We are a university research group that studies long unmanned flights and builds its own aircraft.
We need a twin-boom fixed-wing unmanned aircraft that takes off and lands vertically, because our test sites have no runway.

1. Volume: ten aircraft a year, built and repaired by our own technicians.
2. Flight: cruise at 70 km/h for at least 8 hours. Leave room on board for 24 hours' energy, which we will use once lighter equipment allows.
3. Vertical flight: 90 seconds for take-off and 90 seconds for landing, even when the landing follows at once.
4. Mass: at most 30 kg at take-off.
5. Size: at most 6.5 m span when rigged. Packed for the van, no piece longer than 3 m.
6. Strength: pulls and gusts of 3 g at take-off mass, and descents at 100 km/h.
7. Ground: it stands level on short grass or gravel, with the belly and every propeller at least 80 mm clear.
8. Equipment: it carries our autopilot (84 x 44 x 22 mm), data radio (56 x 34 x 14 mm) and round satellite receiver (50 mm across, 16 mm tall). We must be able to reach them without taking the aircraft apart. There is no other payload.
9. Safety: a stop command from the ground must cut all propulsion, even if the autopilot has failed.
10. Rigging: two people join and part the packed pieces in the field with hand tools, without adhesive.
11. Cost: parts and outside work below 25,000 euros an aircraft at this volume. We have no budget for a large set of production moulds.

Processes and suppliers are open.

## Design

## What eight hours cost

I design for 26 kg at take-off. With 1.9 m² of wing, 70 km/h asks a lift coefficient of 255 N / (231 Pa × 1.9 m²) = 0.58, which suits a cambered 15% section. At an assumed glide ratio of 15, drag is 17 N, or 330 W. A propeller efficiency of 0.6 and the generator bring the shaft to about 0.63 kW. At 0.5 kg/kWh that burns 0.32 kg of petrol an hour.

The dry aircraft is estimated at 21.8 kg, with 1.3 kg more for leads and hoses. That leaves 2.9 kg of petrol, about 9 hours.

| Choice | Taken | Rejected, and why |
|---|---|---|
| Cruise energy | Petrol pusher | Battery: 0.7 kW × 8 h at 0.2 kWh/kg is 28 kg of cells |
| Vertical lift | Four fixed electric rotors on the booms | Tilting the engine: its 480 mm propeller gives about 7 kgf |
| Skins | Formed sheet on a light frame | Moulded carbon laminate: lighter and stiffer, but needs durable moulds and hand lay-up, against the cost aim; forming gets by with simpler tools |
| Tail | Stabiliser on fins that lean inward | Upright fins: the stabiliser would span 970 mm between booms, not 544 |

## Lifting 26 kg

The rotors are 560 mm across, about 985 mm apart and 1,500 mm fore and aft. In hover each lifts 64 N. Ideal power is 64^1.5 / √(2 × 1.225 × 0.246) = 0.66 kW, so about 1.1 kW at the shaft. With a quarter lost in motors, controllers and leads, the pack gives about 130 A, and 180 seconds take 6.5 of its 8 Ah.

Each rotor leans 6° outward. With a 30% thrust split this adds 64 × 0.3 × sin 6° × 0.75 m × 4 = 6 N m of yaw.

## A wing that parts in three

The span is 5.5 m. More span would cut drag, but raise the bending at the joints. The centre section is 1.2 m wide and the outer wings are about 2.17 m long.

At 3 g an outer wing puts 290 N m into its joiner, a 25 mm square tube with a 1.5 mm wall: 290,000 / 1,042 mm³ = 280 MPa. That calls for 7075, which yields near 500. At the centre line the bending is about 495 N m. Over caps 42 mm apart, each 8 x 4 mm, that is about 370 MPa in carbon.

Skins of 0.4 mm would buckle early, so the wing is lined with 1.5 mm foam as far as the tip seam, and foam webs divide the fields. A 40 mm carbon tube runs from boom to boom and carries the twist that the rotors put in.

## Booms, tail and legs

A carbon tube of 30 mm with a 1 mm wall runs through each boom. A front rotor at its rated 128 N acts 723 mm ahead of the saddle: 93 N m / 639 mm³ = 145 MPa. The thin shell round it is a fairing.

Four legs fold into the booms behind flush doors, and stand on a base of 970 by 850 mm. Their lead screws lock them without power.

## Petrol at the balance point

The 16 litre tank is centred about 25 mm from the estimated balance point, so burning 2.9 kg moves the balance by only some 3 mm. It lies in a drained bay behind a sealed bulkhead. The lift battery sits in the nose, against the engine's weight.

Four rubber mounts carry the 28 cc engine on a 6 mm plywood firewall faced with stainless foil. An aluminium duct keeps the cylinder's heat off the nylon cowl.

## What turns, and what turns it

| Axis | Needs, N m | Has, N m |
|---|---|---|
| Lift rotor | 2.4 in hover, at about 4,400 rpm | 2.5 for 180 seconds, 4.8 peak |
| Pusher | 1.0 in cruise, at about 6,000 rpm | 1.8 |
| Aileron | 0.6 at 100 km/h | 1, peak 2 |
| Elevator, rudder | 0.1 | 1, peak 2 |
| Leg | 0.2 | 1, peak 2 |
| Throttle | under 0.1 | 1, peak 2 |

The lift motors are rated for 180 seconds, all of which a landing that follows at once uses up, so their heating must be tested. They and the engine drive directly, on ball bearings. The servos have 300:1 steel gears and ball-raced outputs, with equal 24 mm arms at both ends of each linkage.

## Making ten a year

| Pieces | Material | Process and what it asks |
|---|---|---|
| Inner wing, boom and tail skins | ASA, 0.4 to 0.45 mm | Vacuum formed, routed; open shapes that leave the tool |
| Wing tip and control surface skins | PC, 0.4 mm | The same |
| Pod shells | PET, 0.75 mm; bears petrol | The same |
| Tank | HDPE, 1.2 mm | Two formed halves, welded at a flange |
| Liners, webs | Rigid core foam, 1.5 mm | Laser cut; liners bent hot |
| Ribs, spars, frames | Plywood, 1.5 to 8 mm | Laser cut; half-lap slots locate most of the wing's ribs |
| Fins, pylons, cowl, fittings | PA12 | Powder printed; no tooling |
| Hardpoints, saddles, posts | Aluminium 6061 | Milled, drilled; saddles and posts tapped for wire inserts |
| Joiners | Aluminium 7075 | Sawn tube, drilled |
| Tailpipe and bracket | Stainless 304 | Bent; laser cut and folded |

Engine, motors, rotors, servos, retracts, batteries, avionics, carbon tubes and strips are bought.

## Leads, hoses and the stop circuit

The positive side of the 44.4 V supply runs through a fused arming plug and a contactor to its bus bar; the negative side runs straight to a second one. Battery plugs, fuse and contactor bear 400 A for seconds, and each boom's plugs 250 A. Power pairs cross above the tank in a conduit, rise into the wing and drop through the pylons to the booms. Petrol goes from a weighted clunk through pump and filter to the injector.

A separate stop board with its own receiver and reserve battery cuts ignition and fuel pump, and opens the lift contactor.

## Building and servicing

Spars, ribs and loom go into the open lower wing skins, and the upper skins close them. Each boom is built on its tube. The pod closes round tank and bulkheads, and the engine follows on its firewall. The tail's stubs are bolted into the booms before the tail is bonded to them, so the booms act as its jig.

After that, 18 bolts and eight plugs part the aircraft into pod, centre wing, outer wings, booms and tail. Two roof hatches open onto battery and avionics. The clunk draws out through the tank's neck, but the tank itself is built in.

## Check against the brief

- **Ten a year:** not shown. Nothing needs high-volume tooling, but your technicians' hours for ten aircraft and their repairs must be worked out.
- **8 hours at 70 km/h:** to be tested; about 9 hours worked. At 26 kg the reserve is 2.9 − 8 × 0.32 = 0.3 kg of petrol.
- **Room for 24 hours:** met in volume. It takes about 10 litres; the tank holds 16 and its cradles are meant for 11.4. Take-off mass would then be about 30.7 kg, so it does wait for lighter equipment.
- **90 + 90 seconds:** to be tested; 81% of the pack worked. The rear rotors carry slightly more, about 6.8 kgf each, which asks 2.5 N m over the 180 seconds. The rated 13.1 kgf asks 2.4 × 128 / 64 = 4.8 N m; a motor with a 3.5 N m peak would give only about 9.5 kgf. The lift motors are chosen for both figures and cost mass, and so petrol; the reserve must be measured too. All four at peak would draw 130 × 2^1.5 = 368 A, and more as the voltage sags, so it must be checked that the pack's 400 A protection doesn't trip.
- **30 kg:** met at 26 kg, if petrol is weighed in. The tank has no gauge, and with 11.4 litres in it the limit is missed, at about 31.5 kg. So the field kit needs a scale for the filled aircraft, read before every take-off; it isn't in the parts list yet.
- **6.5 m span, 3 m pieces:** met; 5.5 m, and 2.73 m for a boom.
- **3 g:** to be tested. Joiner and caps have margin, at 280 of 500 MPa and 370 of roughly 1,000; the lined skins are estimated to buckle near 4 g. The plywood and glue between joiner and caps must be worked out before release.
- **100 km/h:** to be tested. The outer wing should diverge only near 230 km/h, but boom bending takes some pitch stability. How much, and the flutter speed, I must still calculate.
- **80 mm clear:** met on firm ground; belly 94 mm, pusher 97 mm. The 22 mm feet may sink 14 mm before it is missed. Grass and gravel are open: once its rounded end is in, each rear foot presses with about 83 N / 380 mm² = 0.22 MPa, so sinking must be measured, and wider feet and door slots drawn if it is too deep.
- **Equipment:** met; all three sit on pads, at most 70 mm ahead of the avionics hatch, and come out through it.
- **Independent stop:** to be tested on every aircraft.
- **Field rigging:** met for hand tools; bolts and hand-latched plugs need no others. Two people aren't shown to be enough: the legs are on the booms, so the pod needs a stand, which isn't in the model yet. 16 of the bolts enter aluminium, where bare threads would need fresh thread lock each time. Self-locking wire inserts line those 16 threads, so that the bolts hold dry; they wear, and need renewing.
- **25,000 euros:** not costed. Formed skins, printed fittings and bought drives serve it. Quotes for parts and outside work must be added up before anything is ordered.

Three weak spots remain. The frame that formed sheet needs costs mass, and so petrol. The engine has no cooling fan, so ground runs must be short; head temperatures on the ground and in hover must show whether it needs one. The drive flange has 5 mm of room in the cowl, and hard pulls may use nearly all of it; the mounts' travel at 3 g decides whether the hole must grow or the mounts be stiffer.

The model that follows carries no prices. I hold its release until the quotes are added up, the calculations named above done, and the stand and scale added.

design.py (build123d, millimetres) builds the pieces and their assembly, and ends with product, the parts list, where each made piece names the folder of its shop programs. Its other words: bodies: what moves as one, the first standing still; joins: how the copies of a body hold; joints: a tree, each at 0 in the pose drawn; loops: pins that close a linkage; cables: drawn only; order: each copy with the way it comes from, and how far; show: about six seconds of the product at work; bends: pressed aside as the other moves; yearly: how many are made in a year; spec: the ratings, loads, sizes and flows of such a product; drives: what moves each axis; balances: it walks, flies, swims or balances. Part 1 of 5:

FILE: design.py
"""Twin-boom long-endurance aircraft with a petrol pusher and four electric lift rotors.

x runs forward from the wing's root leading edge, y to the left, z up.
A wing or tail panel has its own x from the trailing edge, y along its span and z from its chord plane.
"""
import math
from collections import namedtuple
from functools import cache

from build123d import *


ADD, CUT, KEEP = Mode.ADD, Mode.SUBTRACT, Mode.INTERSECT
UP, DOWN = 1, -1
Foil = namedtuple("Foil", "chord camber thickness")     # NACA four-digit section
Window = namedtuple("Window", "x y length width r")     # routed opening: middle, sizes along x and y, corner radius

# Heights above the belly
POD_Z = 148                     # seam of the pod's shells, and axis of the probe
THRUST_Z, BOOM_Z, WING_Z = 243, 318, 413

SKIN, BOOM_WALL, POD_WALL, TANK_WALL = 0.4, 0.45, 0.75, 1.2
LINER, LINER_X = 1.5, (40, 363)
BEAD, STRIP, STRIP_WALL = 3, 12, 0.4    # epoxy bead in the leading edges, and lap strip behind the hulls' seams
EDGE_LAP = 8                    # epoxy fillet in the trailing edges
BOND = 0.15                     # glue line
SEAM = 0.1                      # glue line in slots and at butt joints
BARE, LINED = SKIN + BOND, SKIN + LINER + 2 * BOND      # from a wing's surface to its ribs and spars
RIM_GAP = 0.09                  # half the glue line between two shells
DRAFT = 3                       # degrees, at the seams of pod, booms and tank
EDGE = 0.8                      # half the trailing edge's thickness
THIN_PLY, PLY, THICK_PLY = 1.5, 3, 4    # aircraft plywood
PRINT_WALL, PRINT_PLAY = 1.2, 0.25      # printed covers, and their play on what they lap

# Wing
CHORD = 370
WING_FOIL = Foil(CHORD, 0.04, 0.15)     # NACA 4415
CENTRE_SPAN, MID_SPAN, TIP_SPAN = 600, 1110, 1055
DIHEDRAL, SWEEP, WEDGE = 7.6, 1.6, 5
FRONT_SPAR_X, MAIN_SPAR_X, REAR_SPAR_X, SPAR_Z = 268, 234, 106, 14
CAP_WIDTH, CAP_HEIGHT, CENTRE_CAP_HEIGHT, CAP_LENGTH = 4, 6, 8, 1700
TORQUE_TUBE, TORQUE_WALL, TORQUE_AXIS = 40, 1, (204, 14.5)              # from boom to boom
WEB_X, TIP_WEB_XS = 178, (147, 190, 280)                                # foam webs
CENTRE_RIBS = (-425, -250, -75, 75, 250, 425)
MID_RIBS, TIP_RIBS = (175, 410, 640, 875), (1570, 1840)
CABLE_WAY = (158, 14)                                                   # cable holes in the ribs
JOINER, JOINER_WALL, JOINER_LENGTH, JOINER_BOLT = 25, 1.5, 330, 85
JOINER_X, JOINER_Z, DOWEL_X, DOWEL_Z = 250, 19, 75, 8
FRONT_BOLT_X, REAR_BOLT_X, SEAT_DROP = 277, 115, 18                     # hardpoints
POD_BOLT_PITCH, BOOM_BOLT_PITCH, BOLT_WELL = 36, 24, 13
HARDPOINT, HARDPOINT_RIM, HARDPOINT_BAR, HARDPOINT_SOLE = 16.3, 13.5, 3, 8
SOCKET, SOCKET_WALL = 28, 1.3
AILERON_CHORD, AILERON_END = 76, 2045
AILERON_SERVO = (200, 1300, 2)

# Control surfaces and their linkages
HINGE_WIDTH, HINGE_THICK, HINGE_GAP = 14, 0.5, 1
SHROUD, FLAP_LIP, FLAP_SPAR, FILM_REACH = 4, 7, 15, 19                  # from the hinge line
FILM, FILM_TAB, FILM_CURL = 0.3, 11, 50
ARM, ARM_THICK, BALL_WIDTH, LONG_ROD, SHORT_ROD = 24, 3, 7, 100, 60
SERVO_SEAT, SERVO_HOLES = 14, (-31, 13)                                 # 15 mm wing servo
SERVO_COVER, RAIL_THICK, RAIL_PITCH, RAIL_SCREWS = 1.7, 2.4, 88, 44

# Booms
BOOM_Y, BOOM_HALF_WIDTH, BOOM_HALF_HEIGHT = 485, 48, 53
BOOM_NOSE, BOOM_FULL, BOOM_SEAM, REAR_SEAM, BOOM_TAPER, BOOM_END = 970, 690, 470, -838, -940, -1600
TUBE, TUBE_WALL, TUBE_FRONT, TUBE_END, TUBE_PORT = 30, 1, 695, -1715, -980
FORMERS = (685, BOOM_SEAM + 2, BOOM_SEAM - 2, 20, -380, -925)
TAPER_FORMER = -1230
FRONT_ROTOR_X, REAR_ROTOR_X, ROTOR_D, ROTOR_PITCH = 630, -870, 560, 185
CANT = 6                                # the lift rotors lean outward, so that their thrust helps to yaw
MOTOR_D, MOTOR_HEIGHT, MOTOR_PCD, ROTOR_PCD = 68, 54, 35, 20
COLLAR_WIDTH, COLLAR_TOP, COLLAR_THICK, SADDLE_THICK = 36, 19, 8, 10
COLLAR_PITCH, COLLAR_SCREWS, PLATE_THICK = 86, 29, 3
PIN_D, PIN_LENGTH, PIN_HOLE, SLEEVE_PIN = 2, 6, 2.05, 20                # they place and clock what is bonded on the tube
CONTROLLER_X, CONTROLLER_PITCH, CONTROLLER_LUG = -102, 80, 3
PLATE_WIDTH, PILLAR_PITCH, COVER_EAVE = 40, (82, 28), 27
PYLON_FOIL, PYLON_X, PYLON_WALL = Foil(352, 0, 0.24), -360, 1.6
PYLON_FOOT, PYLON_WAIST, PYLON_EAVE, PYLON_FLARE = 15, 35, 80, 48       # it flares out from its waist to the wing

# Landing legs: in flight they lie in the booms behind flush doors
LEG_XS, LEG_Z, LEG_LENGTH, LEG_SWING = (405, -445), -37, 375, 90        # pivots, from the boom's axis
LEG_D, LEG_WALL, LEG_SEAT, LEG_SOCKET, LEG_BOLT = 16, 1, 5, 34, 25      # from the pivot
FOOT_D, FOOT_CUP, FOOT_PAD = 22, 16, 24
RETRACT_X, RETRACT_PITCH, RETRACT_FLANGE, TRUNNION = 17, 70, 3, 22
RETRACT_SOLE, RETRACT_RIB, RETRACT_CHANNEL = -12, 11, 31                # its cover's ribs straddle it
DOOR_WIDTH, DOOR_ENDS, DOOR_PLAY = 21, (14, -364), 1.2
DOOR_RELIEF, DOOR_LIP = 2, 1.6                                          # in the cover, where the door's head swings up

# Tail: a straight stabiliser on two swept fins that lean inward
TAIL_FOIL = Foil(205, 0, 0.14)
TAIL_X, TAIL_RISE, TAIL_SWEEP, FIN_LEAN = -1975, 240, 70, 185
FIN_BEND, FIN_TAPER, FIN_CREST, FIN_ROOT = 28, 22, 143, 18
TAIL_HALF, TAIL_SPIGOT = BOOM_Y - FIN_LEAN - FIN_BEND, 12
FLAP_CHORD, FLAP_HALF, ELEVATOR_Y = 55, 122, 133                        # elevators and rudders are of one size
ELEVATOR_SERVO = (135, 100, 0)
RUDDER_SERVO = (135, 0, 0)                                              # on the fins' outer faces
TAIL_SPAR_X, TAIL_SPAR, TAIL_WEB_X, FIN_WEB_X, FIN_WALL = 168, 10, 81, 74, 0.9
TAIL_WAY_X, TAIL_RIB, TAIL_LINER_X = 90, 41, (83, 198)
TAIL_BAY, TAIL_RAIL_PITCH = Window(126, -18, 58, 70, 6), 62             # a servo's window, from its arm
SLEEVE_D, SLEEVE_LENGTH, STUB_LENGTH, TAIL_BOLT = 34, 80, 85, 30
TAIL_POD_D = 36

# Pod: heights from its seam
POD_HALF_WIDTH, POD_HEIGHT = 155, 328
POD_NOSE, NOSE_CAP, COWL_SEAM, COWL_END = 740, 724, -380, -615
COWL_BACK, COWL_COLLAR = -590, 84       # the blunt end, and the collar that steps in from it to the spinner
COWL_TAPER = (38, 24, 34)               # of sides, top and chin
COWL_SHOULDERS = ((34, 36), (20, 8), (84, 70))      # their roundings: length and depth
COWL_VENT, COWL_VENT_D = (-540, 205), 30            # x and degrees round the cowl, and its hole
NOSE_BULKHEAD, BAY_BULKHEAD, TANK_BULKHEAD, STOP_BULKHEAD = 685, 373, 85, -338     # rear faces
AVIONICS_Z, BATTERY_Z, TAB, TAB_PITCH = -82, -28, 30, 120               # trays
HATCHES = (Window(510, 0, 230, 140, 30), Window(195, 0, 190, 160, 30))
PANEL, PANEL_Z = Window(335, 0, 36, 76, 8), 156
ALTIMETER = Window(296, 30, 46, 28, 8)
NECK_FOIL, NECK_X, NECK_WAY = Foil(360, 0, 0.32), -365, Window(-52, 0, 42, 42, 6)
NECK_PLUG_Y, NECK_PLUG_Z, CONDUIT_WIDTH, CONDUIT_Z = 13, 225, 48, 152
DRAINS = (0, -170, -300)                                                # one in each part of the tank's bay
POST_WIDTH, POST_HEIGHT, POST_THICK, POST_SCREWS, POST_FOOT = 50, 95, 10, 32, 11
TANK_X, TANK_Z, TANK_R, TANK_LENGTH, TANK_CORNER = -125, 26, 118, 404, 50       # 16 litres
TANK_FLANGE, CRADLE, PAD, FUEL_LEVEL = 7, 6, 10, 38.5
CRADLE_ARC, CRADLE_ANGLES = 80, (90, 229, 311)                          # the lower two make one saddle under the tank
GLAND_D, GLAND_BORE, GLAND_FLANGE, GLAND_LENGTH, GLAND_Z = 32, 22, 29, 20, 40
TANK_HOLE, TANK_NECK, CLUNK_D, CLUNK_LENGTH, CLUNK_X = 25, 12, 18, 20, 130
SEAL_FREE, SEAL_FITTED = 1.5, 1.2
LOWER_WAY, REAR_WAY, LOOM_HOLE, LEAD_HOLE = (125, -42), (104, -7), 18, 8        # cable ways past the tank
PUMP_D, PUMP_X, PUMP_Z, FEED_Y, VENT = 24, -356, -50, -60, (-364, 38)
FILTER_D, FILTER_X, TIE_WIDTH = 16, -420, 4.8
FRAME_FRONT, FRAME_END = -342, -396
FIREWALL_ANGLES, COWL_ANGLES = (15, 60, 120, 165, 240, 300), (30, 90, 150, 225, 315)    # screws
FILLER, AERIAL = (-358, 205), (-358, -20)                               # x, and degrees round the pod
FILLER_D, AERIAL_D, FITTING, FITTING_BOSS = 16, 8, 18, 12               # their threaded shanks
PROBE_D, PROBE_WALL, PROBE_START, PROBE_END, PROBE_TIP = 10, 1.5, 722, 940, 32
NIPPLE_D, NIPPLE_WALL, NIPPLE_X, STATIC_X, STATIC_Z = 2.5, 0.4, 709, 810, 4
POWER_BOARD, STOP_BOARD, BOARD_RIM, BOARD_LIFT = (76, 84), (76, 54), 4, 9
PACK, PACK_X, STRAPS, STRAP_WIDTH = (170, 90, 78), 595, (545, 600), 20
PACK_POLES, PACK_PLUG_Z, PACK_PLUG = (19, -8), 64, 20
BUS_X, BUS_PITCH, TERMINALS, LUG_REACH = 140, 24, (-36, 0, 36), 8

# Power unit: heights from the thrust line
FLANGE_X, CYLINDER_X, LUG_X, LUG_PITCH = -618, -545, -470, 66           # 28 cc single
MOUNT_D, MOUNT_LENGTH, STANDOFF_D = 18, 15, 12
INTAKE_Y, PORT_Y, INTAKE_SCREWS, PORT_SCREWS = 33, -26, 34, 28
PROP_D, PROP_PITCH, PROP_HUB, PROP_PCD, PROP_ANGLE = 480, 250, 18, 29, -19
SPINNER_D, SPINNER_LENGTH, BACKPLATE, BACKPLATE_RIM = 90, 115, 3.5, 1
THROTTLE_Y, THROTTLE_Z, THROTTLE_ROD = 48, -32, 120
SILENCER_D, SILENCER_Y, SILENCER_Z = 38, -74, -38
EXHAUST_X, EXHAUST_LEAN = -412, 18
PIPE_D, PIPE_WALL, PIPE_SEAT, PIPE_DROP, PIPE_BEND, PIPE_RUN = 12, 0.5, 24, 83, 36, 100
BELLOWS_D, BELLOWS_LENGTH, CUFF_D, CUFF, CLAMP_WIDTH = 18, 80, 13, 18, 9
CUFF_BORE = PIPE_D - 0.04                                               # with its clamp drawn tight
HANGER, HANGER_WIDTH, HANGER_SPAN, HANGER_DEPTH = 0.6, 42, 48, 36       # the tailpipe's bracket
HANGER_DROP, HANGER_PITCH = 138, (32, 28)                               # along the pipe from the silencer's axis


# ---- Features ----

def block(x0, x1, y0, y1, z0, z1, mode=ADD, r=0):
    """A box between limits, its upright edges rounded to r."""
    with BuildSketch(Plane.XY.offset(min(z0, z1)), mode=Mode.PRIVATE) as plan:
        with Locations(((x0 + x1) / 2, (y0 + y1) / 2)):
            if r:
                RectangleRounded(abs(x1 - x0), abs(y1 - y0), r)
            else:
                Rectangle(abs(x1 - x0), abs(y1 - y0))
    extrude(plan.sketch, abs(z1 - z0), mode=mode)


def rod(d, start, end, mode=ADD):
    """A cylinder from one point to another."""
    way = Vector(end) - Vector(start)
    with Locations(Plane(start, z_dir=way)):
        Cylinder(d / 2, way.length, align=(Align.CENTER, Align.CENTER, Align.MIN), mode=mode)


def stud(d, z0, z1, places=(Location(),), mode=ADD):
    """Cylinders along the z of each place."""
    with Locations(*[place * Pos(0, 0, (z0 + z1) / 2) for place in places]):
        Cylinder(d / 2, abs(z1 - z0), mode=mode)


def turned(*outline, mode=ADD):
    """An outline of (radius, z), revolved about z."""
    with BuildSketch(Plane.XZ, mode=Mode.PRIVATE) as half:
        Polygon(*outline, align=None)
    revolve(half.sketch, Axis.Z, mode=mode)


def bore(x, y, d):
    return Window(x, y, d, d, d / 2)


def grown(w, by):
    return Window(w.x, w.y, w.length + 2 * by, w.width + 2 * by, w.r + by)


def windows(openings, z0=-200, z1=200, mode=CUT):
    """Openings cut along z."""
    with BuildSketch(Plane.XY.offset(z0), mode=Mode.PRIVATE) as plan:
        for w in openings:
            with Locations((w.x, w.y)):
                if w.length == w.width == 2 * w.r:
                    Circle(w.r)
                elif min(w.length, w.width) == 2 * w.r:
                    SlotOverall(max(w.length, w.width), 2 * w.r, rotation=90 * (w.width > w.length))
                else:
                    RectangleRounded(w.length, w.width, w.r)
    extrude(plan.sketch, z1 - z0, dir=(0, 0, 1), mode=mode)


def ring(d, count, start=0):
    return [Rot(0, 0, start + k * 360 / count) * Pos(d / 2, 0, 0) for k in range(count)]


def grid(dx, dy):
    return [Pos(x, y, 0) for x in sorted({-dx / 2, dx / 2}) for y in sorted({-dy / 2, dy / 2})]


def steps(a, b, count):
    return [a + (b - a) * k / count for k in range(count + 1)]


def point(place, x=0, y=0, z=0):
    return (place * Pos(x, y, z)).position


def way(place, x=0, y=0, z=0):
    return point(place, x, y, z) - place.position


def opposite(place):
    """The matching frame on the aircraft's other side; its y runs the other way."""
    origin, x, z = (Vector(v.X, -v.Y, v.Z) for v in (place.position, way(place, x=1), way(place, z=1)))
    return Plane(origin, x, z).location


TURNED, FLIPPED = Rot(0, 0, 180), Rot(180, 0, 0)
ALONG_X, ALONG_Y = Plane.YZ.location, Rot(-90, 0, 0)       # a piece's z laid along x or y


def pair(*places, right=Location()):
    """Left and right copies by turns; the right one is TURNED or FLIPPED where that makes it the left one's mirror image."""
    return [p for place in places for p in (place, opposite(place) * right)]


def mirrored(piece):
    with BuildPart() as part:
        add(piece)
        mirror(about=Plane.XZ, mode=Mode.REPLACE)
    return part.part


# ---- Aerofoils ----

def foil_z(foil, u, side):
    half = 5 * foil.thickness * (0.2969 * u ** 0.5 - 0.126 * u - 0.3516 * u ** 2 + 0.2843 * u ** 3 - 0.1036 * u ** 4)
    mean = foil.camber * (1 - ((u - 0.4) / (0.4 if u < 0.4 else 0.6)) ** 2)
    return foil.chord * (mean + side * half) + side * EDGE * u


def foil_slope(foil, x, side):
    u = 1 - x / foil.chord
    return math.atan2(foil_z(foil, u, side) - foil_z(foil, u + 1e-9, side), 1e-9 * foil.chord)


def height(foil, x, side, inset=BARE):
    """z of the upper or lower surface, or of a surface inset from it."""
    return foil_z(foil, 1 - x / foil.chord, side) - side * inset / math.cos(foil_slope(foil, x, side))


def foil_points(foil, y, side, inset, back, front=math.inf):
    """One side of a section, from the leading edge or from x = front, to x = back."""
    points = []
    for t in steps(*(math.sqrt(max(1 - x / foil.chord, 0)) for x in (front, back)), 16):
        x = foil.chord * (1 - t * t)
        slope = foil_slope(foil, x, side)
        points.append(Vector(x + side * inset * math.sin(slope), y, foil_z(foil, t * t, side) - side * inset * math.cos(slope)))
    return points


def spline(points, **more):
    return Edge.make_spline(points, parameters=list(range(len(points))), **more)


def band(outer, inner):
    return Face(Wire([outer, inner, *(Edge.make_line(outer @ end, inner @ end) for end in (0, 1))]))


def section(foil, y, inset=0, back=0):
    """A whole section, cut off square at x = back."""
    points = foil_points(foil, y, DOWN, inset, back)[:0:-1] + foil_points(foil, y, UP, inset, back)
    return Face(Wire([spline(points), Edge.make_line(points[-1], points[0])]))


def skirted(curve, z):
    """Half a section, carried on past the seam and closed at z."""
    a, b = curve @ 0, curve @ 1
    flare = (b - a).normalized() * abs(z) / 8
    corners = [b, Vector(b.X + flare.X, b.Y + flare.Y, z), Vector(a.X - flare.X, a.Y - flare.Y, z), a]
    return Wire([curve, *(Edge.make_line(p, q) for p, q in zip(corners, corners[1:]))])


def tip_foil(y):
    """The section at a station of the outer wing: the leading edge curves back to a straight trailing edge."""
    out = max(y - MID_SPAN, 0) / (TIP_SPAN + 4)
    return WING_FOIL._replace(chord=CHORD * (1 - out * out) ** 0.41)


def panel_body(foil, y0, y1, side, inset=0, skirt=1):
    return Solid.make_loft([skirted(spline(foil_points(foil, y, side, inset, max(inset, 0))), -side * skirt) for y in steps(y0, y1, 8)])


@cache
def tip_body(side, inset=0, skirt=1):
    reach = TIP_SPAN + 4
    stations = [MID_SPAN + reach * math.sin(a) for a in steps(-0.01, math.asin(TIP_SPAN / reach), 30)]
    back = inset if inset < EDGE else 4 * inset

    def half_section(y):
        sweep = math.atan(tip_foil(y - 1).chord - tip_foil(y).chord)
        return skirted(spline(foil_points(tip_foil(y), y - inset * math.tan(sweep / 2), side, inset, back)), -side * skirt)

    return Solid.make_loft([half_section(y) for y in stations])


# ---- Pod and boom lines ----

def fair(distance, length, power):
    return math.sqrt(1 - abs(distance / length) ** power)


def pod_lines(x):
    """Half width, top, bottom and widest line (from the seam), the sides' draft, and the section's fullness."""
    belly, top = -POD_Z, POD_HEIGHT - POD_Z
    if x >= 0:
        f = fair(x, POD_NOSE + 0.6, 2.15)
        return POD_HALF_WIDTH * f, top * f, belly * f, 0, DRAFT, 2.35
    run = 25 - COWL_END
    rise = 75 * (min(x - COWL_SEAM, 0) / (COWL_END - COWL_SEAM)) ** 2
    return POD_HALF_WIDTH * fair(x, run, 3.6), top - 45 * (1 - fair(x, run, 2.5)), belly + 185 * (1 - fair(x, run, 3.4)), rise, DRAFT, 2.35


def cowl_lines(x):
    """Behind the rear frame the sides run in straight and the chin stays deep, up to a round shoulder."""
    if x >= FRAME_END:
        return pod_lines(x)
    start, ahead, run = pod_lines(FRAME_END), pod_lines(FRAME_END + 1), FRAME_END - COWL_BACK
    t, sizes = (FRAME_END - x) / run, []
    for size, before, sign, taper, (length, depth) in zip(start, ahead, (1, 1, -1), COWL_TAPER, COWL_SHOULDERS):
        blend = (sign * (before - size) * run - taper) * t * (1 - t) ** 4
        sizes.append(size - sign * (taper * t + blend + depth * (1 - fair(min(x - COWL_BACK - length, 0), 1.02 * length, 2))))
    return *sizes, start[3] + 24 * t ** 4, *start[4:]


def boom_lines(x):
    f = fair(max(x - BOOM_FULL, 0), BOOM_NOSE + 0.2 - BOOM_FULL, 2.2)
    full = 0.5 + 0.5 * math.cos(math.pi * min(x - BOOM_TAPER, 0) / (BOOM_END - BOOM_TAPER))
    end = TUBE / 2 + BOND + BOOM_WALL
    half, top = (f * (end + (size - end) * full) for size in (BOOM_HALF_WIDTH, BOOM_HALF_HEIGHT))
    return half, top, -top, 0, DRAFT * full, 2 + 0.75 * full * f


def hull_point(lines, x, angle, inset=0):
    """A point of the surface, or of one inset from it; the angle runs from the left side over the top."""
    now, ahead = lines(x), lines(x + 0.01)
    half, top, bottom = (now[k] - sign * inset * math.hypot(1, (ahead[k] - now[k]) / 0.01) for k, sign in enumerate((1, 1, -1)))
    mid, draft, n = now[3:]
    c, s = math.cos(math.radians(angle)), math.sin(math.radians(angle))
    r = (abs(c) ** n + abs(s) ** n) ** (-1 / n)
    rise = ((top if s > 0 else bottom) - mid) * r * abs(s)
    return Vector(x, (half - abs(rise) * math.tan(math.radians(draft))) * r * c, mid + rise)


def hull_curve(lines, x, side, inset):
    points = [hull_point(lines, x, side * angle, inset) for angle in steps(0, 180, 16)]
    rise = (points[8].Z - points[0].Z) * math.pi / 16
    lean = abs(rise) * math.tan(math.radians(lines(x)[4]))
    return spline(points, tangents=[Vector(0, -lean, rise), Vector(0, -lean, -rise)], scale=False)


def hull_section(lines, x, inset=0):
    return Face(Wire([hull_curve(lines, x, side, inset) for side in (UP, DOWN)]))


def hull(lines, stations, inset=0):
    return Solid.make_loft([hull_section(lines, x, inset).outer_wire() for x in stations])


def half_hull(lines, stations, side, inset=0, skirt=1):
    return Solid.make_loft([skirted(hull_curve(lines, x, side, inset), -side * skirt) for x in stations])


def to_nose(x0, x1, nose, count):
    """Stations that close up toward a nose."""
    return [x0 + (nose - x0) * math.sin(a) for a in steps(0, math.asin((x1 - x0) / (nose - x0)), count)]


@cache
def pod_body(side, inset=0, skirt=1):
    return half_hull(pod_lines, to_nose(COWL_SEAM - 10 - inset, NOSE_CAP + 2 + inset, POD_NOSE, 26), side, inset, skirt)


@cache
def boom_body(side, inset=0, skirt=1):
    return half_hull(boom_lines, steps(REAR_SEAM - 8 - inset, BOOM_SEAM + 8 + inset, 8), side, inset, skirt)


@cache
def boom_tail_body(side, inset=0, skirt=1):
    return half_hull(boom_lines, steps(BOOM_END - 8 - inset, REAR_SEAM + 8 + inset, 26), side, inset, skirt)


@cache
def boom_nose_body(side, inset=0, skirt=1):
    return half_hull(boom_lines, to_nose(BOOM_SEAM - 8 - inset, BOOM_NOSE - inset, BOOM_NOSE + 0.2, 20), side, inset, skirt)


def pod_spot(x, angle):
    """A place on the surface of pod or cowl, its z along the outward normal."""
    at = hull_point(cowl_lines, x, angle)
    along, around = hull_point(cowl_lines, x + 0.1, angle) - at, hull_point(cowl_lines, x, angle + 0.02) - at
    return Plane(at, along, around.cross(along)).location


def strip_y(lines, wall, x):
    """The outer face of a seam's lap strip, whose edges lie on the shells."""
    return hull_curve(lines, x, DOWN, wall + SEAM).position_at(STRIP / 2, PositionMode.LENGTH).Y


def strip_curve(lines, wall, x0, x1, depth):
    face = spline([Vector(x, strip_y(lines, wall, x)) for x in steps(x0, x1, round((x1 - x0) / 25))])
    return spline([face @ u + (face % u).cross(Vector(0, 0, depth)) for u in steps(0, 1, round((x1 - x0) / 20))])


def seam_strip(lines, wall, x0, x1):
    """Let into the frames; the lower shell is bonded to one half of it, and the other half lines up the upper shell."""
    with BuildPart() as part:
        extrude(Pos(0, 0, -STRIP / 2) * band(*(strip_curve(lines, wall, x0, x1, depth) for depth in (0, STRIP_WALL))), STRIP, dir=(0, 0, 1))
    return part.part


def strip_notches(lines, wall, x):
    for k in (1, -1):
        block(-1000, 1000, k * (strip_y(lines, wall, x) - STRIP_WALL - BOND), k * 200, -STRIP / 2 - BOND, STRIP / 2 + BOND, CUT)


# ---- Frames of the main groups (left side) ----

POD = Pos(0, 0, POD_Z)
BOOM = Pos(0, BOOM_Y, BOOM_Z)
WING = Pos(-CHORD, 0, WING_Z)
JOINT = WING * Pos(0, CENTRE_SPAN + WEDGE / 2, 0) * Rot(DIHEDRAL / 2, 0, 0) * Rot(0, 0, SWEEP / 2)
ROOT = Rot(0, 0, SWEEP / 2) * Rot(DIHEDRAL / 2, 0, 0) * Pos(0, WEDGE / 2, 0)      # the outer wing, from the joint
OUTER = JOINT * ROOT
TAIL_FOOT = BOOM * Pos(TAIL_X, 0, 0) * Rot(math.degrees(math.atan2(FIN_LEAN, TAIL_RISE)), 0, 0)     # its z runs up the fin
FIN_EDGE = Vector(-TAIL_SWEEP, 0, math.hypot(FIN_LEAN, TAIL_RISE))                 # the fin's trailing edge
FIN_ON_FOOT = Plane((0, 0, 0), (FIN_EDGE.Z, 0, TAIL_SWEEP), (0, -1, 0)).location * Pos(0, FIN_ROOT + FLAP_HALF, 0)
FIN = TAIL_FOOT * FIN_ON_FOOT                                                      # at the middle of its rudder
STABILISER = Pos(TAIL_X - TAIL_SWEEP, 0, BOOM_Z + TAIL_RISE)
TAIL = STABILISER * Pos(0, ELEVATOR_Y, 0)                                          # at the middle of an elevator
CENTRE_END = WING * Pos(0, CENTRE_SPAN, 0)
BAR = Pos(JOINER_X, 0, JOINER_Z)
ENGINE = Pos(0, 0, THRUST_Z)

Surface = namedtuple("Surface", "foil_at hinge y0 y1 servo web rise")       # the hinge spar rises from the hinge to the web
AILERON = Surface(tip_foil, AILERON_CHORD, MID_SPAN + 5, AILERON_END - 2, AILERON_SERVO, REAR_SPAR_X, 13)
ELEVATOR = Surface(lambda y: TAIL_FOIL, FLAP_CHORD, 2 - FLAP_HALF, FLAP_HALF - 2, ELEVATOR_SERVO, TAIL_WEB_X, 6)
RUDDER = ELEVATOR._replace(servo=RUDDER_SERVO, web=FIN_WEB_X)


def servo_rib_y(surface):
    return surface.servo[1] - SERVO_SEAT - PLY / 2


# ---- Skins ----

def shell(outer, room, side, openings=(), x=(-3000, 3000), y=(-3000, 3000)):
    with BuildPart() as part:
        add(outer)
        block(*x, *y, side * RIM_GAP, side * 300, KEEP)
        add(room, mode=CUT)
        if openings:
            windows(openings)
    return part.part


def panel_skin(foil, y0, y1, side, openings=(), x=(-3000, 3000)):
    return shell(panel_body(foil, y0 - 1, y1 + 1, side), panel_body(foil, y0 - 2, y1 + 2, side, SKIN), side, openings, x, (y0, y1))


def tip_skin(side, y0, y1, openings=(), x=(-3000, 3000), outside=0, wall=SKIN):
    return shell(tip_body(side, outside), tip_body(side, outside + wall), side, openings, x, (y0, y1))


def flap_bay(surface, side, y0, y1):
    front = surface.hinge + (SHROUD if side == UP else HINGE_GAP / 2)
    return Window((front - 10) / 2, (y0 + y1) / 2, front + 10, y1 - y0, 2.5)


def flap_chord(surface, side):
    return -1, surface.hinge - (FLAP_LIP if side == UP else HINGE_GAP / 2)


def servo_window(surface):
    return Window(surface.servo[0] - 14, surface.servo[1], 58, 96, 6) if surface is AILERON else TAIL_BAY._replace(y=surface.servo[1] + TAIL_BAY.y)


def horn_slot(surface):
    return Window(surface.hinge - FLAP_SPAR - 10, surface.servo[1], 22, 5, 2.5)


def lead_window(y, pitch):
    return Window(CABLE_WAY[0], y, 30, pitch, 6)


BOLT_XS = (FRONT_BOLT_X, REAR_BOLT_X)
SEATS = ((0, POD_BOLT_PITCH), (BOOM_Y, BOOM_BOLT_PITCH), (-BOOM_Y, BOOM_BOLT_PITCH))
JOINER_HOLE = point(ROOT.inverse() * BAR, 0, JOINER_BOLT, 26)
CENTRE_OPENINGS = {
    UP: [*(bore(x, y + k * pitch / 2, BOLT_WELL) for x in BOLT_XS for y, pitch in SEATS for k in (1, -1)),
         *(bore(JOINER_HOLE.X, k * (CENTRE_SPAN - JOINER_HOLE.Y), 11) for k in (1, -1))],
    DOWN: [*(grown(Window(x, y, HARDPOINT, pitch + 2 * HARDPOINT_RIM, 1.5), 1) for x in BOLT_XS for y, pitch in SEATS),
           *(lead_window(y, pitch) for y, pitch in SEATS)]}
MID_OPENINGS = [bore(JOINER_HOLE.X, JOINER_HOLE.Y, 11)]
TIP_OPENINGS = {UP: [flap_bay(AILERON, UP, MID_SPAN - 10, AILERON_END)],
                DOWN: [servo_window(AILERON), flap_bay(AILERON, DOWN, MID_SPAN - 10, AILERON_END)]}
TAIL_OPENINGS = {side: [w._replace(y=k * (ELEVATOR_Y + w.y)) for w in (*more, flap_bay(ELEVATOR, side, -FLAP_HALF, FLAP_HALF)) for k in (1, -1)]
                 for side, more in ((UP, []), (DOWN, [servo_window(ELEVATOR)]))}


def make_centre_upper_skin():
    return panel_skin(WING_FOIL, -CENTRE_SPAN, CENTRE_SPAN, UP, CENTRE_OPENINGS[UP])


def make_centre_lower_skin():
    return panel_skin(WING_FOIL, -CENTRE_SPAN, CENTRE_SPAN, DOWN, CENTRE_OPENINGS[DOWN])


@cache
def make_left_wing_upper_skin():
    return panel_skin(WING_FOIL, 0, MID_SPAN - SEAM, UP, MID_OPENINGS)


def make_right_wing_upper_skin():
    return mirrored(make_left_wing_upper_skin())


def make_wing_lower_skin():
    return panel_skin(WING_FOIL, SEAM - MID_SPAN / 2, MID_SPAN / 2 - SEAM, DOWN)


@cache
def make_left_tip_upper_skin():
    return tip_skin(UP, MID_SPAN + SEAM, 3000, TIP_OPENINGS[UP])


def make_right_tip_upper_skin():
    return mirrored(make_left_tip_upper_skin())


@cache
def make_left_tip_lower_skin():
    return tip_skin(DOWN, MID_SPAN + SEAM, 3000, TIP_OPENINGS[DOWN])


def make_right_tip_lower_skin():
    return mirrored(make_left_tip_lower_skin())


@cache
def make_left_aileron_upper_skin():
    return tip_skin(UP, AILERON.y0, AILERON.y1, x=flap_chord(AILERON, UP))


def make_right_aileron_upper_skin():
    return mirrored(make_left_aileron_upper_skin())


@cache
def make_left_aileron_lower_skin():
    return tip_skin(DOWN, AILERON.y0, AILERON.y1, [horn_slot(AILERON)], flap_chord(AILERON, DOWN))


def make_right_aileron_lower_skin():
    return mirrored(make_left_aileron_lower_skin())


@cache
def make_left_gap_film():
    """Bonded to the aileron, it slides in under the wing's upper skin."""
    return tip_skin(UP, AILERON.y0, AILERON.y1, x=(AILERON_CHORD - FLAP_SPAR + 2, AILERON_CHORD + FILM_REACH), outside=SKIN + SEAM, wall=FILM)


def make_right_gap_film():
    return mirrored(make_left_gap_film())


def make_tail_upper_skin():
    return panel_skin(TAIL_FOIL, -TAIL_HALF, TAIL_HALF, UP, TAIL_OPENINGS[UP])


def make_tail_lower_skin():
    return panel_skin(TAIL_FOIL, -TAIL_HALF, TAIL_HALF, DOWN, TAIL_OPENINGS[DOWN])


def tail_flap_skin(side, *openings):
    return panel_skin(TAIL_FOIL, ELEVATOR.y0, ELEVATOR.y1, side, openings, flap_chord(ELEVATOR, side))


def make_tail_flap_plain_skin():
    return tail_flap_skin(UP)


@cache
def make_left_elevator_lower_skin():
    return tail_flap_skin(DOWN, horn_slot(ELEVATOR))


def make_right_elevator_lower_skin():
    return mirrored(make_left_elevator_lower_skin())


def make_rudder_outer_skin():
    return tail_flap_skin(DOWN, horn_slot(RUDDER))


# ---- Liners, leading and trailing edges ----

SPAR_START = THICK_PLY + SEAM
SOCKET_END = SPAR_START + JOINER_LENGTH / 2
CENTRE_BAY, MID_BAY, TIP_START = (SPAR_START - CENTRE_SPAN, CENTRE_SPAN - SPAR_START), (SPAR_START, MID_SPAN - PLY - SEAM), MID_SPAN + PLY + SEAM


def liner_curve(side, y, depth, foil=WING_FOIL, reach=LINER_X):
    return spline(foil_points(foil, y, side, BARE + depth, *reach))


def liner(side, y0, y1, openings=()):
    """Bonded all over to the skin; with the foam web it keeps the skin from buckling up to 4 g, and under the rotors' full torque."""
    with BuildPart() as part:
        loft([band(*(liner_curve(side, y, depth) for depth in (0, LINER))) for y in steps(y0, y1, 8)])
        if openings:
            windows(openings)
    return part.part


def make_centre_upper_liner():
    return liner(UP, *CENTRE_BAY, CENTRE_OPENINGS[UP])


def make_centre_lower_liner():
    return liner(DOWN, *CENTRE_BAY, CENTRE_OPENINGS[DOWN])


def make_left_upper_liner():
    return liner(UP, *MID_BAY, MID_OPENINGS)


def make_right_upper_liner():
    return mirrored(make_left_upper_liner())


MID_HALF = (MID_BAY[1] - MID_BAY[0]) / 2


def make_wing_lower_liner():
    return liner(DOWN, -MID_HALF, MID_HALF)


TAIL_LINER_BAY = (-FLAP_HALF, TAIL_RIB - 1)
TAIL_LINER_HALF = (TAIL_LINER_BAY[1] - TAIL_LINER_BAY[0]) / 2


def make_tail_liner():
    with BuildPart() as part:
        loft([band(*(liner_curve(UP, y, depth, TAIL_FOIL, TAIL_LINER_X) for depth in (0, LINER))) for y in steps(-TAIL_LINER_HALF, TAIL_LINER_HALF, 8)])
    return part.part


def bead(foil, y0, y1):
    """Laid wet in the lower skin's nose before the upper skin closes on it, it laps both."""
    with BuildPart() as part:
        extrude(section(foil, 0, SKIN + SEAM, foil.chord - BEAD), (y1 - y0) / 2, dir=(0, 1, 0), both=True)
    return part.part


def make_centre_bead():
    return bead(WING_FOIL, *CENTRE_BAY)


def make_wing_bead():
    return bead(WING_FOIL, *MID_BAY)


def make_tail_bead():
    return bead(TAIL_FOIL, TAIL_SPIGOT + 1 - TAIL_HALF, TAIL_HALF - TAIL_SPIGOT - 1)


@cache
def make_left_tip_bead():
    tip = MID_SPAN + TIP_SPAN
    with BuildPart() as part:
        loft([section(tip_foil(y), y, BARE, tip_foil(y).chord - BEAD) for y in to_nose(TIP_START, tip - 80, tip, 24)])
    return part.part


def make_right_tip_bead():
    return mirrored(make_left_tip_bead())


def edge_fillet(foil, length):
    """Laid wet in the trailing edge as the skins close, it laps both."""
    with BuildPart() as part:
        with BuildSketch(Plane.XZ):
            Polygon(*((x, height(foil, x, side)) for x, side in ((1, DOWN), (EDGE_LAP, DOWN), (EDGE_LAP, UP), (1, UP))), align=None)
        extrude(amount=length / 2, both=True)
    return part.part


def make_centre_edge_fillet():
    return edge_fillet(WING_FOIL, CENTRE_BAY[1] - CENTRE_BAY[0])


def make_wing_edge_fillet():
    return edge_fillet(WING_FOIL, MID_BAY[1] - MID_BAY[0])


def make_aileron_edge_fillet():
    return edge_fillet(tip_foil(AILERON.y1), AILERON.y1 - AILERON.y0)


def make_tail_edge_fillet():
    return edge_fillet(TAIL_FOIL, ELEVATOR.y1 - ELEVATOR.y0)


# ---- Ribs and spars ----

def rib_blank(foil, thick, back=25, inset=BARE):
    extrude(section(foil, -thick / 2, inset, back), thick, dir=(0, 1, 0))


def blunt_nose(foil):
    """Room for the leading edge's bead."""
    block(foil.chord - BEAD - 1, foil.chord, -9, 9, -30, 30, CUT)


def rib_holes(*holes):
    for x, z, d in holes:
        rod(d, (x, -20, z), (x, 20, z), CUT)


def spar_slots(*spars, caps=True):
    """Half-lap slots from below, and notches for the spar caps."""
    half = THIN_PLY / 2 + SEAM
    for x in spars:
        block(x - half, x + half, -9, 9, -30, SPAR_Z + SEAM, CUT)
    for z0, z1 in ((-30, -1.5), (26.5, 60)) if caps else ():
        block(MAIN_SPAR_X - half - CAP_WIDTH - 2 * BOND, MAIN_SPAR_X + half, -9, 9, z0, z1, CUT)


def ahead_of(spar_x):
    return spar_x + THIN_PLY / 2 + SEAM


def behind(spar_x):
    return spar_x - THIN_PLY / 2 - SEAM


def beside(pitch):
    """From the middle of a hardpoint to that of a rib on its side."""
    return pitch / 2 + HARDPOINT_RIM + SEAM + THICK_PLY / 2


def make_wing_rib():
    with BuildPart() as part:
        rib_blank(WING_FOIL, THIN_PLY, LINER_X[0], LINED)
        blunt_nose(WING_FOIL)
        spar_slots(FRONT_SPAR_X, MAIN_SPAR_X, WEB_X, REAR_SPAR_X)
        rib_holes((340, 5, 22), (300, 11, 36), (*TORQUE_AXIS, TORQUE_TUBE + 2 * SEAM), (*CABLE_WAY, 28), (DOWEL_X, DOWEL_Z, 12))
    return part.part


def make_seam_rib():
    with BuildPart() as part:
        rib_blank(WING_FOIL, 2 * PLY)
        spar_slots(FRONT_SPAR_X, MAIN_SPAR_X, REAR_SPAR_X)
        rib_holes((342, 5, 28), (300, 11, 42), (*TORQUE_AXIS, 40), (*CABLE_WAY, 34), (251, 14, 20), (85, 9, 18), (60, 7, 12))
    return part.part


def make_root_rib():
    with BuildPart() as part:
        rib_blank(WING_FOIL, THICK_PLY)
        with Locations(BAR):
            Box(JOINER + 1.5, 20, JOINER + 1.5, mode=CUT)
        rib_holes((344, 5, 22), (303, 11, 36), (*TORQUE_AXIS, 34), (*CABLE_WAY, 20), (125, 12, 20), (DOWEL_X, DOWEL_Z - 0.3, 8.5))
    return part.part


def tip_rib(y, caps):
    with BuildPart() as part:
        rib_blank(tip_foil(y + THIN_PLY), THIN_PLY, ahead_of(REAR_SPAR_X) + BOND)
        blunt_nose(tip_foil(y + THIN_PLY))
        spar_slots(MAIN_SPAR_X, *TIP_WEB_XS[:2 + caps], caps=caps)
        rib_holes((210, 11, 22), (168, 11, 24), (127, 11, 20))
    return part.part


def make_inner_tip_rib():
    return tip_rib(TIP_RIBS[0], True)


def make_outer_tip_rib():
    return tip_rib(TIP_RIBS[1], False)


def make_tip_end_rib():
    with BuildPart() as part:
        rib_blank(tip_foil(AILERON_END + 2 * THIN_PLY), THIN_PLY)
        blunt_nose(tip_foil(AILERON_END + 2 * THIN_PLY))
        rib_holes((125, 7, 14))
    return part.part


def servo_pocket(surface):
    """36 x 15 pocket and lug holes of a 15 mm wing servo."""
    x, _, z = surface.servo
    block(x - 27.2, x + 9.2, -9, 9, z - 7.7, z + 7.7, CUT)
    rib_holes(*((x + hole, z, 2.4) for hole in SERVO_HOLES))


def make_wing_servo_rib():
    with BuildPart() as part:
        rib_blank(tip_foil(servo_rib_y(AILERON) + PLY), PLY, ahead_of(REAR_SPAR_X) + BOND)
        blunt_nose(tip_foil(servo_rib_y(AILERON) + PLY))
        spar_slots(MAIN_SPAR_X, *TIP_WEB_XS[::2])
        servo_pocket(AILERON)
        rib_holes((127, 12, 22), (257, 13, 28), (310, 9, 32))
    return part.part


def tail_rib(back):
    with BuildPart() as part:
        rib_blank(TAIL_FOIL, THIN_PLY, back)
        blunt_nose(TAIL_FOIL)
        rib_holes((TAIL_SPAR_X, 0, TAIL_SPAR + 2 * SEAM), (TAIL_WAY_X, 0, 10), (140, 0, 16), (115, 0, 14))
    return part.part


def make_tail_rib():
    return tail_rib(ahead_of(TAIL_WEB_X))


def make_tail_end_rib():
    return tail_rib(15)


def flap_rib(surface, y):
    with BuildPart() as part:
        rib_blank(surface.foil_at(y), THIN_PLY, 10)
        block(0, behind(surface.hinge - FLAP_SPAR), -9, 9, -50, 50, KEEP)
    return part.part


def make_aileron_rib():
    return flap_rib(AILERON, AILERON.servo[1])


def make_aileron_end_rib():
    return flap_rib(AILERON, AILERON.y1)


def make_tail_flap_rib():
    return flap_rib(ELEVATOR, 0)


def spar(foil_at, x, y0, y1, ribs=(), hole=0, inset=BARE):
    """A web between the skins, slotted from above for ribs given as (y, thickness), with lightening holes between them.

    The inset holds for its straight part; in the wing's tip it reaches the bare skins.
    """
    def edge(y, side, under=BARE):
        return y, side * min(side * height(foil_at(y + SKIN), x + k * THIN_PLY / 2, side, under) for k in (1, -1))

    bend = max(y0, MID_SPAN) if y1 > MID_SPAN + 50 else y1
    with BuildPart() as part:
        with BuildSketch(Plane.YZ):
            with BuildLine():
                for side in (UP, DOWN):
                    if bend > y0:
                        Line(edge(y0, side, inset), edge(bend, side, inset))
                    if bend < y1:
                        Spline(*(edge(y, side) for y in steps(bend, y1, 10)))
                    if y0 < bend < y1:
                        Line(edge(bend, side, inset), edge(bend, side))
                for y, under in ((y0, inset), (y1, BARE if bend < y1 else inset)):
                    Line(edge(y, UP, under), edge(y, DOWN, under))
            make_face()
            for y, thick in ribs:
                with Locations((y, SPAR_Z)):
                    Rectangle(thick + 2 * SEAM, 50, align=(Align.CENTER, Align.MIN), mode=CUT)
            for (a, _), (b, _) in zip(ribs, ribs[1:]) if hole else ():
                with Locations(*((y, SPAR_Z) for y in steps(a, b, 4)[1:-1])):
                    Circle(hole / 2, mode=CUT)
        extrude(amount=THIN_PLY / 2, both=True)
    return part.part


CAP_X, DOUBLER_X = behind(MAIN_SPAR_X) - CAP_WIDTH / 2, behind(behind(MAIN_SPAR_X) - CAP_WIDTH)
CENTRE_CAP, OUTER_CAP = (5 - CENTRE_SPAN, CENTRE_SPAN - 5, CENTRE_CAP_HEIGHT), (5, 5 + CAP_LENGTH, CAP_HEIGHT)
CENTRE_SLOTS = [(y, THIN_PLY) for y in CENTRE_RIBS]
MID_SLOTS = [*((y, THIN_PLY) for y in MID_RIBS), (MID_SPAN, 2 * PLY)]
TIP_SLOTS = [(servo_rib_y(AILERON), PLY), *((y, THIN_PLY) for y in TIP_RIBS)]


def centre_spar(x):
    return spar(tip_foil, x, *CENTRE_BAY, CENTRE_SLOTS, inset=LINED)


def make_centre_front_spar():
    return centre_spar(FRONT_SPAR_X)


def make_centre_main_spar():
    return centre_spar(MAIN_SPAR_X)


def make_centre_rear_spar():
    return centre_spar(REAR_SPAR_X)


def make_front_spar():
    return spar(tip_foil, FRONT_SPAR_X, SPAR_START, MID_SPAN + 15, MID_SLOTS, 32, LINED)


def make_main_spar():
    return spar(tip_foil, MAIN_SPAR_X, SPAR_START, TIP_RIBS[-1] + 20, MID_SLOTS + TIP_SLOTS, inset=LINED)

def make_rear_spar():
    return spar(tip_foil, REAR_SPAR_X, SPAR_START, AILERON_END, MID_SLOTS, inset=LINED)


def make_centre_web():
    y0, y1 = beside(POD_BOLT_PITCH) + PLY, BOOM_Y - beside(BOOM_BOLT_PITCH) - PLY
    return spar(tip_foil, WEB_X, y0, y1, CENTRE_SLOTS[3:], inset=LINED)


def make_wing_web():
    return spar(tip_foil, WEB_X, *MID_BAY, MID_SLOTS[:-1], inset=LINED)


def make_rear_tip_web():
    """Foam webs divide the doubly curved, lightly loaded tip skins into narrow fields."""
    return spar(tip_foil, TIP_WEB_XS[0], TIP_START, AILERON_END, TIP_SLOTS)


def make_inner_tip_web():
    return spar(tip_foil, TIP_WEB_XS[1], TIP_START, AILERON.servo[1] - RAIL_PITCH / 2 - 10)


def make_outer_tip_web():
    return spar(tip_foil, TIP_WEB_XS[1], AILERON.servo[1] + RAIL_PITCH / 2 + 10, TIP_RIBS[1] + 120, TIP_SLOTS[1:])


def make_front_tip_web():
    return spar(tip_foil, TIP_WEB_XS[2], TIP_START, TIP_RIBS[0] + 170, TIP_SLOTS[:2])


def make_aileron_spar():
    return spar(tip_foil, AILERON_CHORD - FLAP_SPAR, AILERON.y0, AILERON.y1)


def make_tail_web():
    return spar(ELEVATOR.foil_at, TAIL_WEB_X, -FLAP_HALF, FLAP_HALF)


def make_tail_flap_spar():
    return spar(ELEVATOR.foil_at, FLAP_CHORD - FLAP_SPAR, ELEVATOR.y0, ELEVATOR.y1)


def hinge_spar_section(surface):
    """Corners (x, z) of a bevelled strip from the hinge tape up to the web ahead of it."""
    def sole(x):
        return x, max(height(surface.foil_at(y), x, DOWN) for y in steps(surface.y0, surface.y1, 8))

    (x, z), web = sole(surface.hinge + HINGE_GAP), behind(surface.web)
    return [(x, z), sole(x + 5), (web, z + surface.rise - 2.5), (web, z + surface.rise), (x, z + 0.6)]


def hinge_spar(surface):
    """With the lower skin and the web it closes a triangle that carries the hinge; the gap film passes above it."""
    with BuildPart() as part:
        with BuildSketch(Plane.XZ):
            Polygon(*hinge_spar_section(surface), align=None)
        extrude(amount=(surface.y1 - surface.y0) / 2, both=True)
    return part.part


def make_wing_hinge_spar():
    return hinge_spar(AILERON)


def make_tail_hinge_spar():
    return hinge_spar(ELEVATOR)


def spar_cap(y0, y1, tall):
    with BuildPart() as part:
        Box(CAP_WIDTH, y1 - y0, tall)
    return part.part


def make_centre_spar_cap():
    return spar_cap(*CENTRE_CAP)


def make_spar_cap():
    return spar_cap(*OUTER_CAP)


def cap_place(y0, y1, tall, side):
    """A straight cap on the main spar's rear face, just inside the liner's line at both of its ends."""
    z0, z1 = (height(tip_foil(y), CAP_X, side, LINED) - side * (tall / 2 + SEAM) for y in (y0, y1))
    return Pos(CAP_X, (y0 + y1) / 2, (z0 + z1) / 2) * Rot(math.degrees(math.atan2(z1 - z0, y1 - y0)), 0, 0)


def spar_filler(y0, y1, tall):
    """Beside a joiner, it packs the room between two caps that run from y0 to y1."""
    def corner(y, side):
        return y, point(cap_place(y0, y1, tall, side), y=y - (y1 - y0) / 2).Z - side * (tall / 2 + SEAM)

    with BuildPart() as part:
        with BuildSketch(Plane.YZ):
            Polygon(corner(SPAR_START, DOWN), corner(SOCKET_END, DOWN), corner(SOCKET_END, UP), corner(SPAR_START, UP), align=None)
        extrude(amount=CAP_WIDTH / 2, both=True)
    return part.part


def make_centre_spar_filler():
    return spar_filler(*CENTRE_CAP)


def make_spar_filler():
    return spar_filler(*OUTER_CAP)


def make_spar_doubler():
    """Closes filler and caps in, so that each cap is bonded on three faces."""
    return spar(tip_foil, DOUBLER_X, SPAR_START, SOCKET_END, inset=LINED)


def tube(d, wall, length):
    with BuildPart() as part:
        with BuildSketch():
            Circle(d / 2)
            Circle(d / 2 - wall, mode=CUT)
        extrude(amount=length)
    return part.part


def make_tail_spar():
    return tube(TAIL_SPAR, 1, 2 * TAIL_HALF)


TORQUE_HALF = math.ceil(BOOM_Y + beside(BOOM_BOLT_PITCH) + THICK_PLY)


def make_torque_tube():
    return tube(TORQUE_TUBE, TORQUE_WALL, 2 * TORQUE_HALF)


# ---- Wing joints ----

def make_joiner():
    """It yields near 5.4 g: it bends in a crash, and spares the wing."""
    with BuildPart() as part:
        with BuildSketch(Plane.XZ):
            RectangleRounded(JOINER, JOINER, 1)
            Rectangle(JOINER - 2 * JOINER_WALL, JOINER - 2 * JOINER_WALL, mode=CUT)
        extrude(amount=JOINER_LENGTH / 2, both=True)
        stud(6.5, 0, JOINER, grid(0, 2 * JOINER_BOLT), CUT)      # the nuts' wire inserts are renewed through them
    return part.part


JOINER_NUT = (JOINER - 2 * (JOINER_WALL + SEAM), 10)


def make_joiner_nut():
    with BuildPart() as part:
        Box(JOINER_NUT[0], JOINER_NUT[1], JOINER_NUT[0])
        Hole(3)
    return part.part


SOCKET_HALF = JOINER_LENGTH / 2 - JOINER_BOLT - 6
SOCKET_PLACE = ROOT.inverse() * BAR * Pos(0, JOINER_BOLT, 0)


def make_joiner_socket():
    with BuildPart() as part:
        with BuildSketch(Plane.XZ):
            RectangleRounded(SOCKET, SOCKET, 1)
            Rectangle(SOCKET - 2 * SOCKET_WALL, SOCKET - 2 * SOCKET_WALL, mode=CUT)
        extrude(amount=SOCKET_HALF, both=True)
        stud(5.5, 0, SOCKET, mode=CUT)
    return part.part


def socket_bedding(side):
    """Thickened epoxy between a socket and the spar ahead of it (1) or behind it (-1); it sets with the wings jigged to their sweep and dihedral."""
    face, spar_face = side * (SOCKET / 2 + SEAM), behind(FRONT_SPAR_X) if side > 0 else ahead_of(MAIN_SPAR_X)
    ends = [k * side * (SOCKET_HALF - 1) for k in (1, -1)]
    with BuildPart() as part:
        with BuildSketch():
            Polygon(*((face, y) for y in ends), *((face + spar_face - point(SOCKET_PLACE, face, y).X, y) for y in ends[::-1]), align=None)
        extrude(amount=SOCKET / 2, both=True)
    return part.part


def make_front_socket_bedding():
    return socket_bedding(1)


def make_rear_socket_bedding():
    return socket_bedding(-1)


def make_dihedral_rib():
    """The wedge that closes the centre wing and sets the outer wing's dihedral and sweep."""
    ends = (JOINT.inverse() * CENTRE_END * section(WING_FOIL, SEAM), ROOT * section(WING_FOIL, -SEAM))
    with BuildPart() as part:
        loft(ends, ruled=True)
        with BuildPart(mode=CUT):
            rib_blank(WING_FOIL, 40, DOWEL_X + 12, 4)
            block(JOINER_X - 18, JOINER_X + 18, -30, 30, -50, 50, CUT)
        with Locations(BAR):
            Box(JOINER + 0.4, 40, JOINER + 0.4, mode=CUT)
        rib_holes((DOWEL_X, DOWEL_Z, 8.2))
    return part.part


def make_alignment_dowel():
    with BuildPart() as part:
        stud(8, 0, 30)
        chamfer(part.edges().filter_by(GeomType.CIRCLE), 0.8)
    return part.part


def hardpoint_top(x):
    return math.floor(min(height(WING_FOIL, x + k * HARDPOINT / 2, UP, LINED) for k in (1, -1)))


def hardpoint_window(x, pitch):
    floor, roof_z = HARDPOINT_SOLE - SEAT_DROP, hardpoint_top(x) - HARDPOINT_BAR
    return Window(0, (floor + roof_z) / 2, pitch + 2 * (HARDPOINT_RIM - HARDPOINT_BAR), roof_z - floor, 5.5)


def hardpoint(x, pitch, bolt):
    """A frame bonded on a spar's face; two bolts drop in through its top, and bear on the sole that passes through the lower skin."""
    top = hardpoint_top(x)
    with BuildPart() as part:
        block(-pitch / 2 - HARDPOINT_RIM, pitch / 2 + HARDPOINT_RIM, -SEAT_DROP, top, -HARDPOINT / 2, HARDPOINT / 2, r=2)
        windows([hardpoint_window(x, pitch)])
        bolts = [place * ALONG_Y for place in grid(pitch, 0)]
        stud(bolt + 0.5, -SEAT_DROP, 0, bolts, CUT)
        stud(bolt + 5, top - 10, top, bolts, CUT)
    return part.part


def make_front_pod_hardpoint():
    return hardpoint(FRONT_BOLT_X, POD_BOLT_PITCH, 6)


def make_rear_pod_hardpoint():
    return hardpoint(REAR_BOLT_X, POD_BOLT_PITCH, 6)


def make_front_boom_hardpoint():
    return hardpoint(FRONT_BOLT_X, BOOM_BOLT_PITCH, 5)


def make_rear_boom_hardpoint():
    return hardpoint(REAR_BOLT_X, BOOM_BOLT_PITCH, 5)


def make_hardpoint_rib():
    """One on each side of a rear hardpoint ties it to the torque tube."""
    with BuildPart() as part:
        rib_blank(WING_FOIL, THICK_PLY, inset=LINED)
        block(ahead_of(REAR_SPAR_X), behind(DOUBLER_X), -9, 9, -50, 50, KEEP)
        rib_holes((*TORQUE_AXIS, TORQUE_TUBE + 2 * SEAM))
        with BuildSketch(Plane.XZ):
            with Locations(CABLE_WAY):
                SlotOverall(30, 14)
        extrude(amount=THICK_PLY, both=True, mode=CUT)
    return part.part


def make_spar_tie():
    """One on each side of the pod's front hardpoint hands its load from the front spar to the main spar."""
    with BuildPart() as part:
        rib_blank(WING_FOIL, THICK_PLY, inset=LINED)
        block(ahead_of(MAIN_SPAR_X), behind(FRONT_SPAR_X), -9, 9, -50, 50, KEEP)
    return part.part


def make_wing_socket():
    with BuildPart() as part:
        turned((4, -3), (6, -3), (6, 0), (13.9, 0), (13.9, 1.5), (6, 1.5), (6, 12), (0, 12), (0, 6), (4, 6))
    return part.part
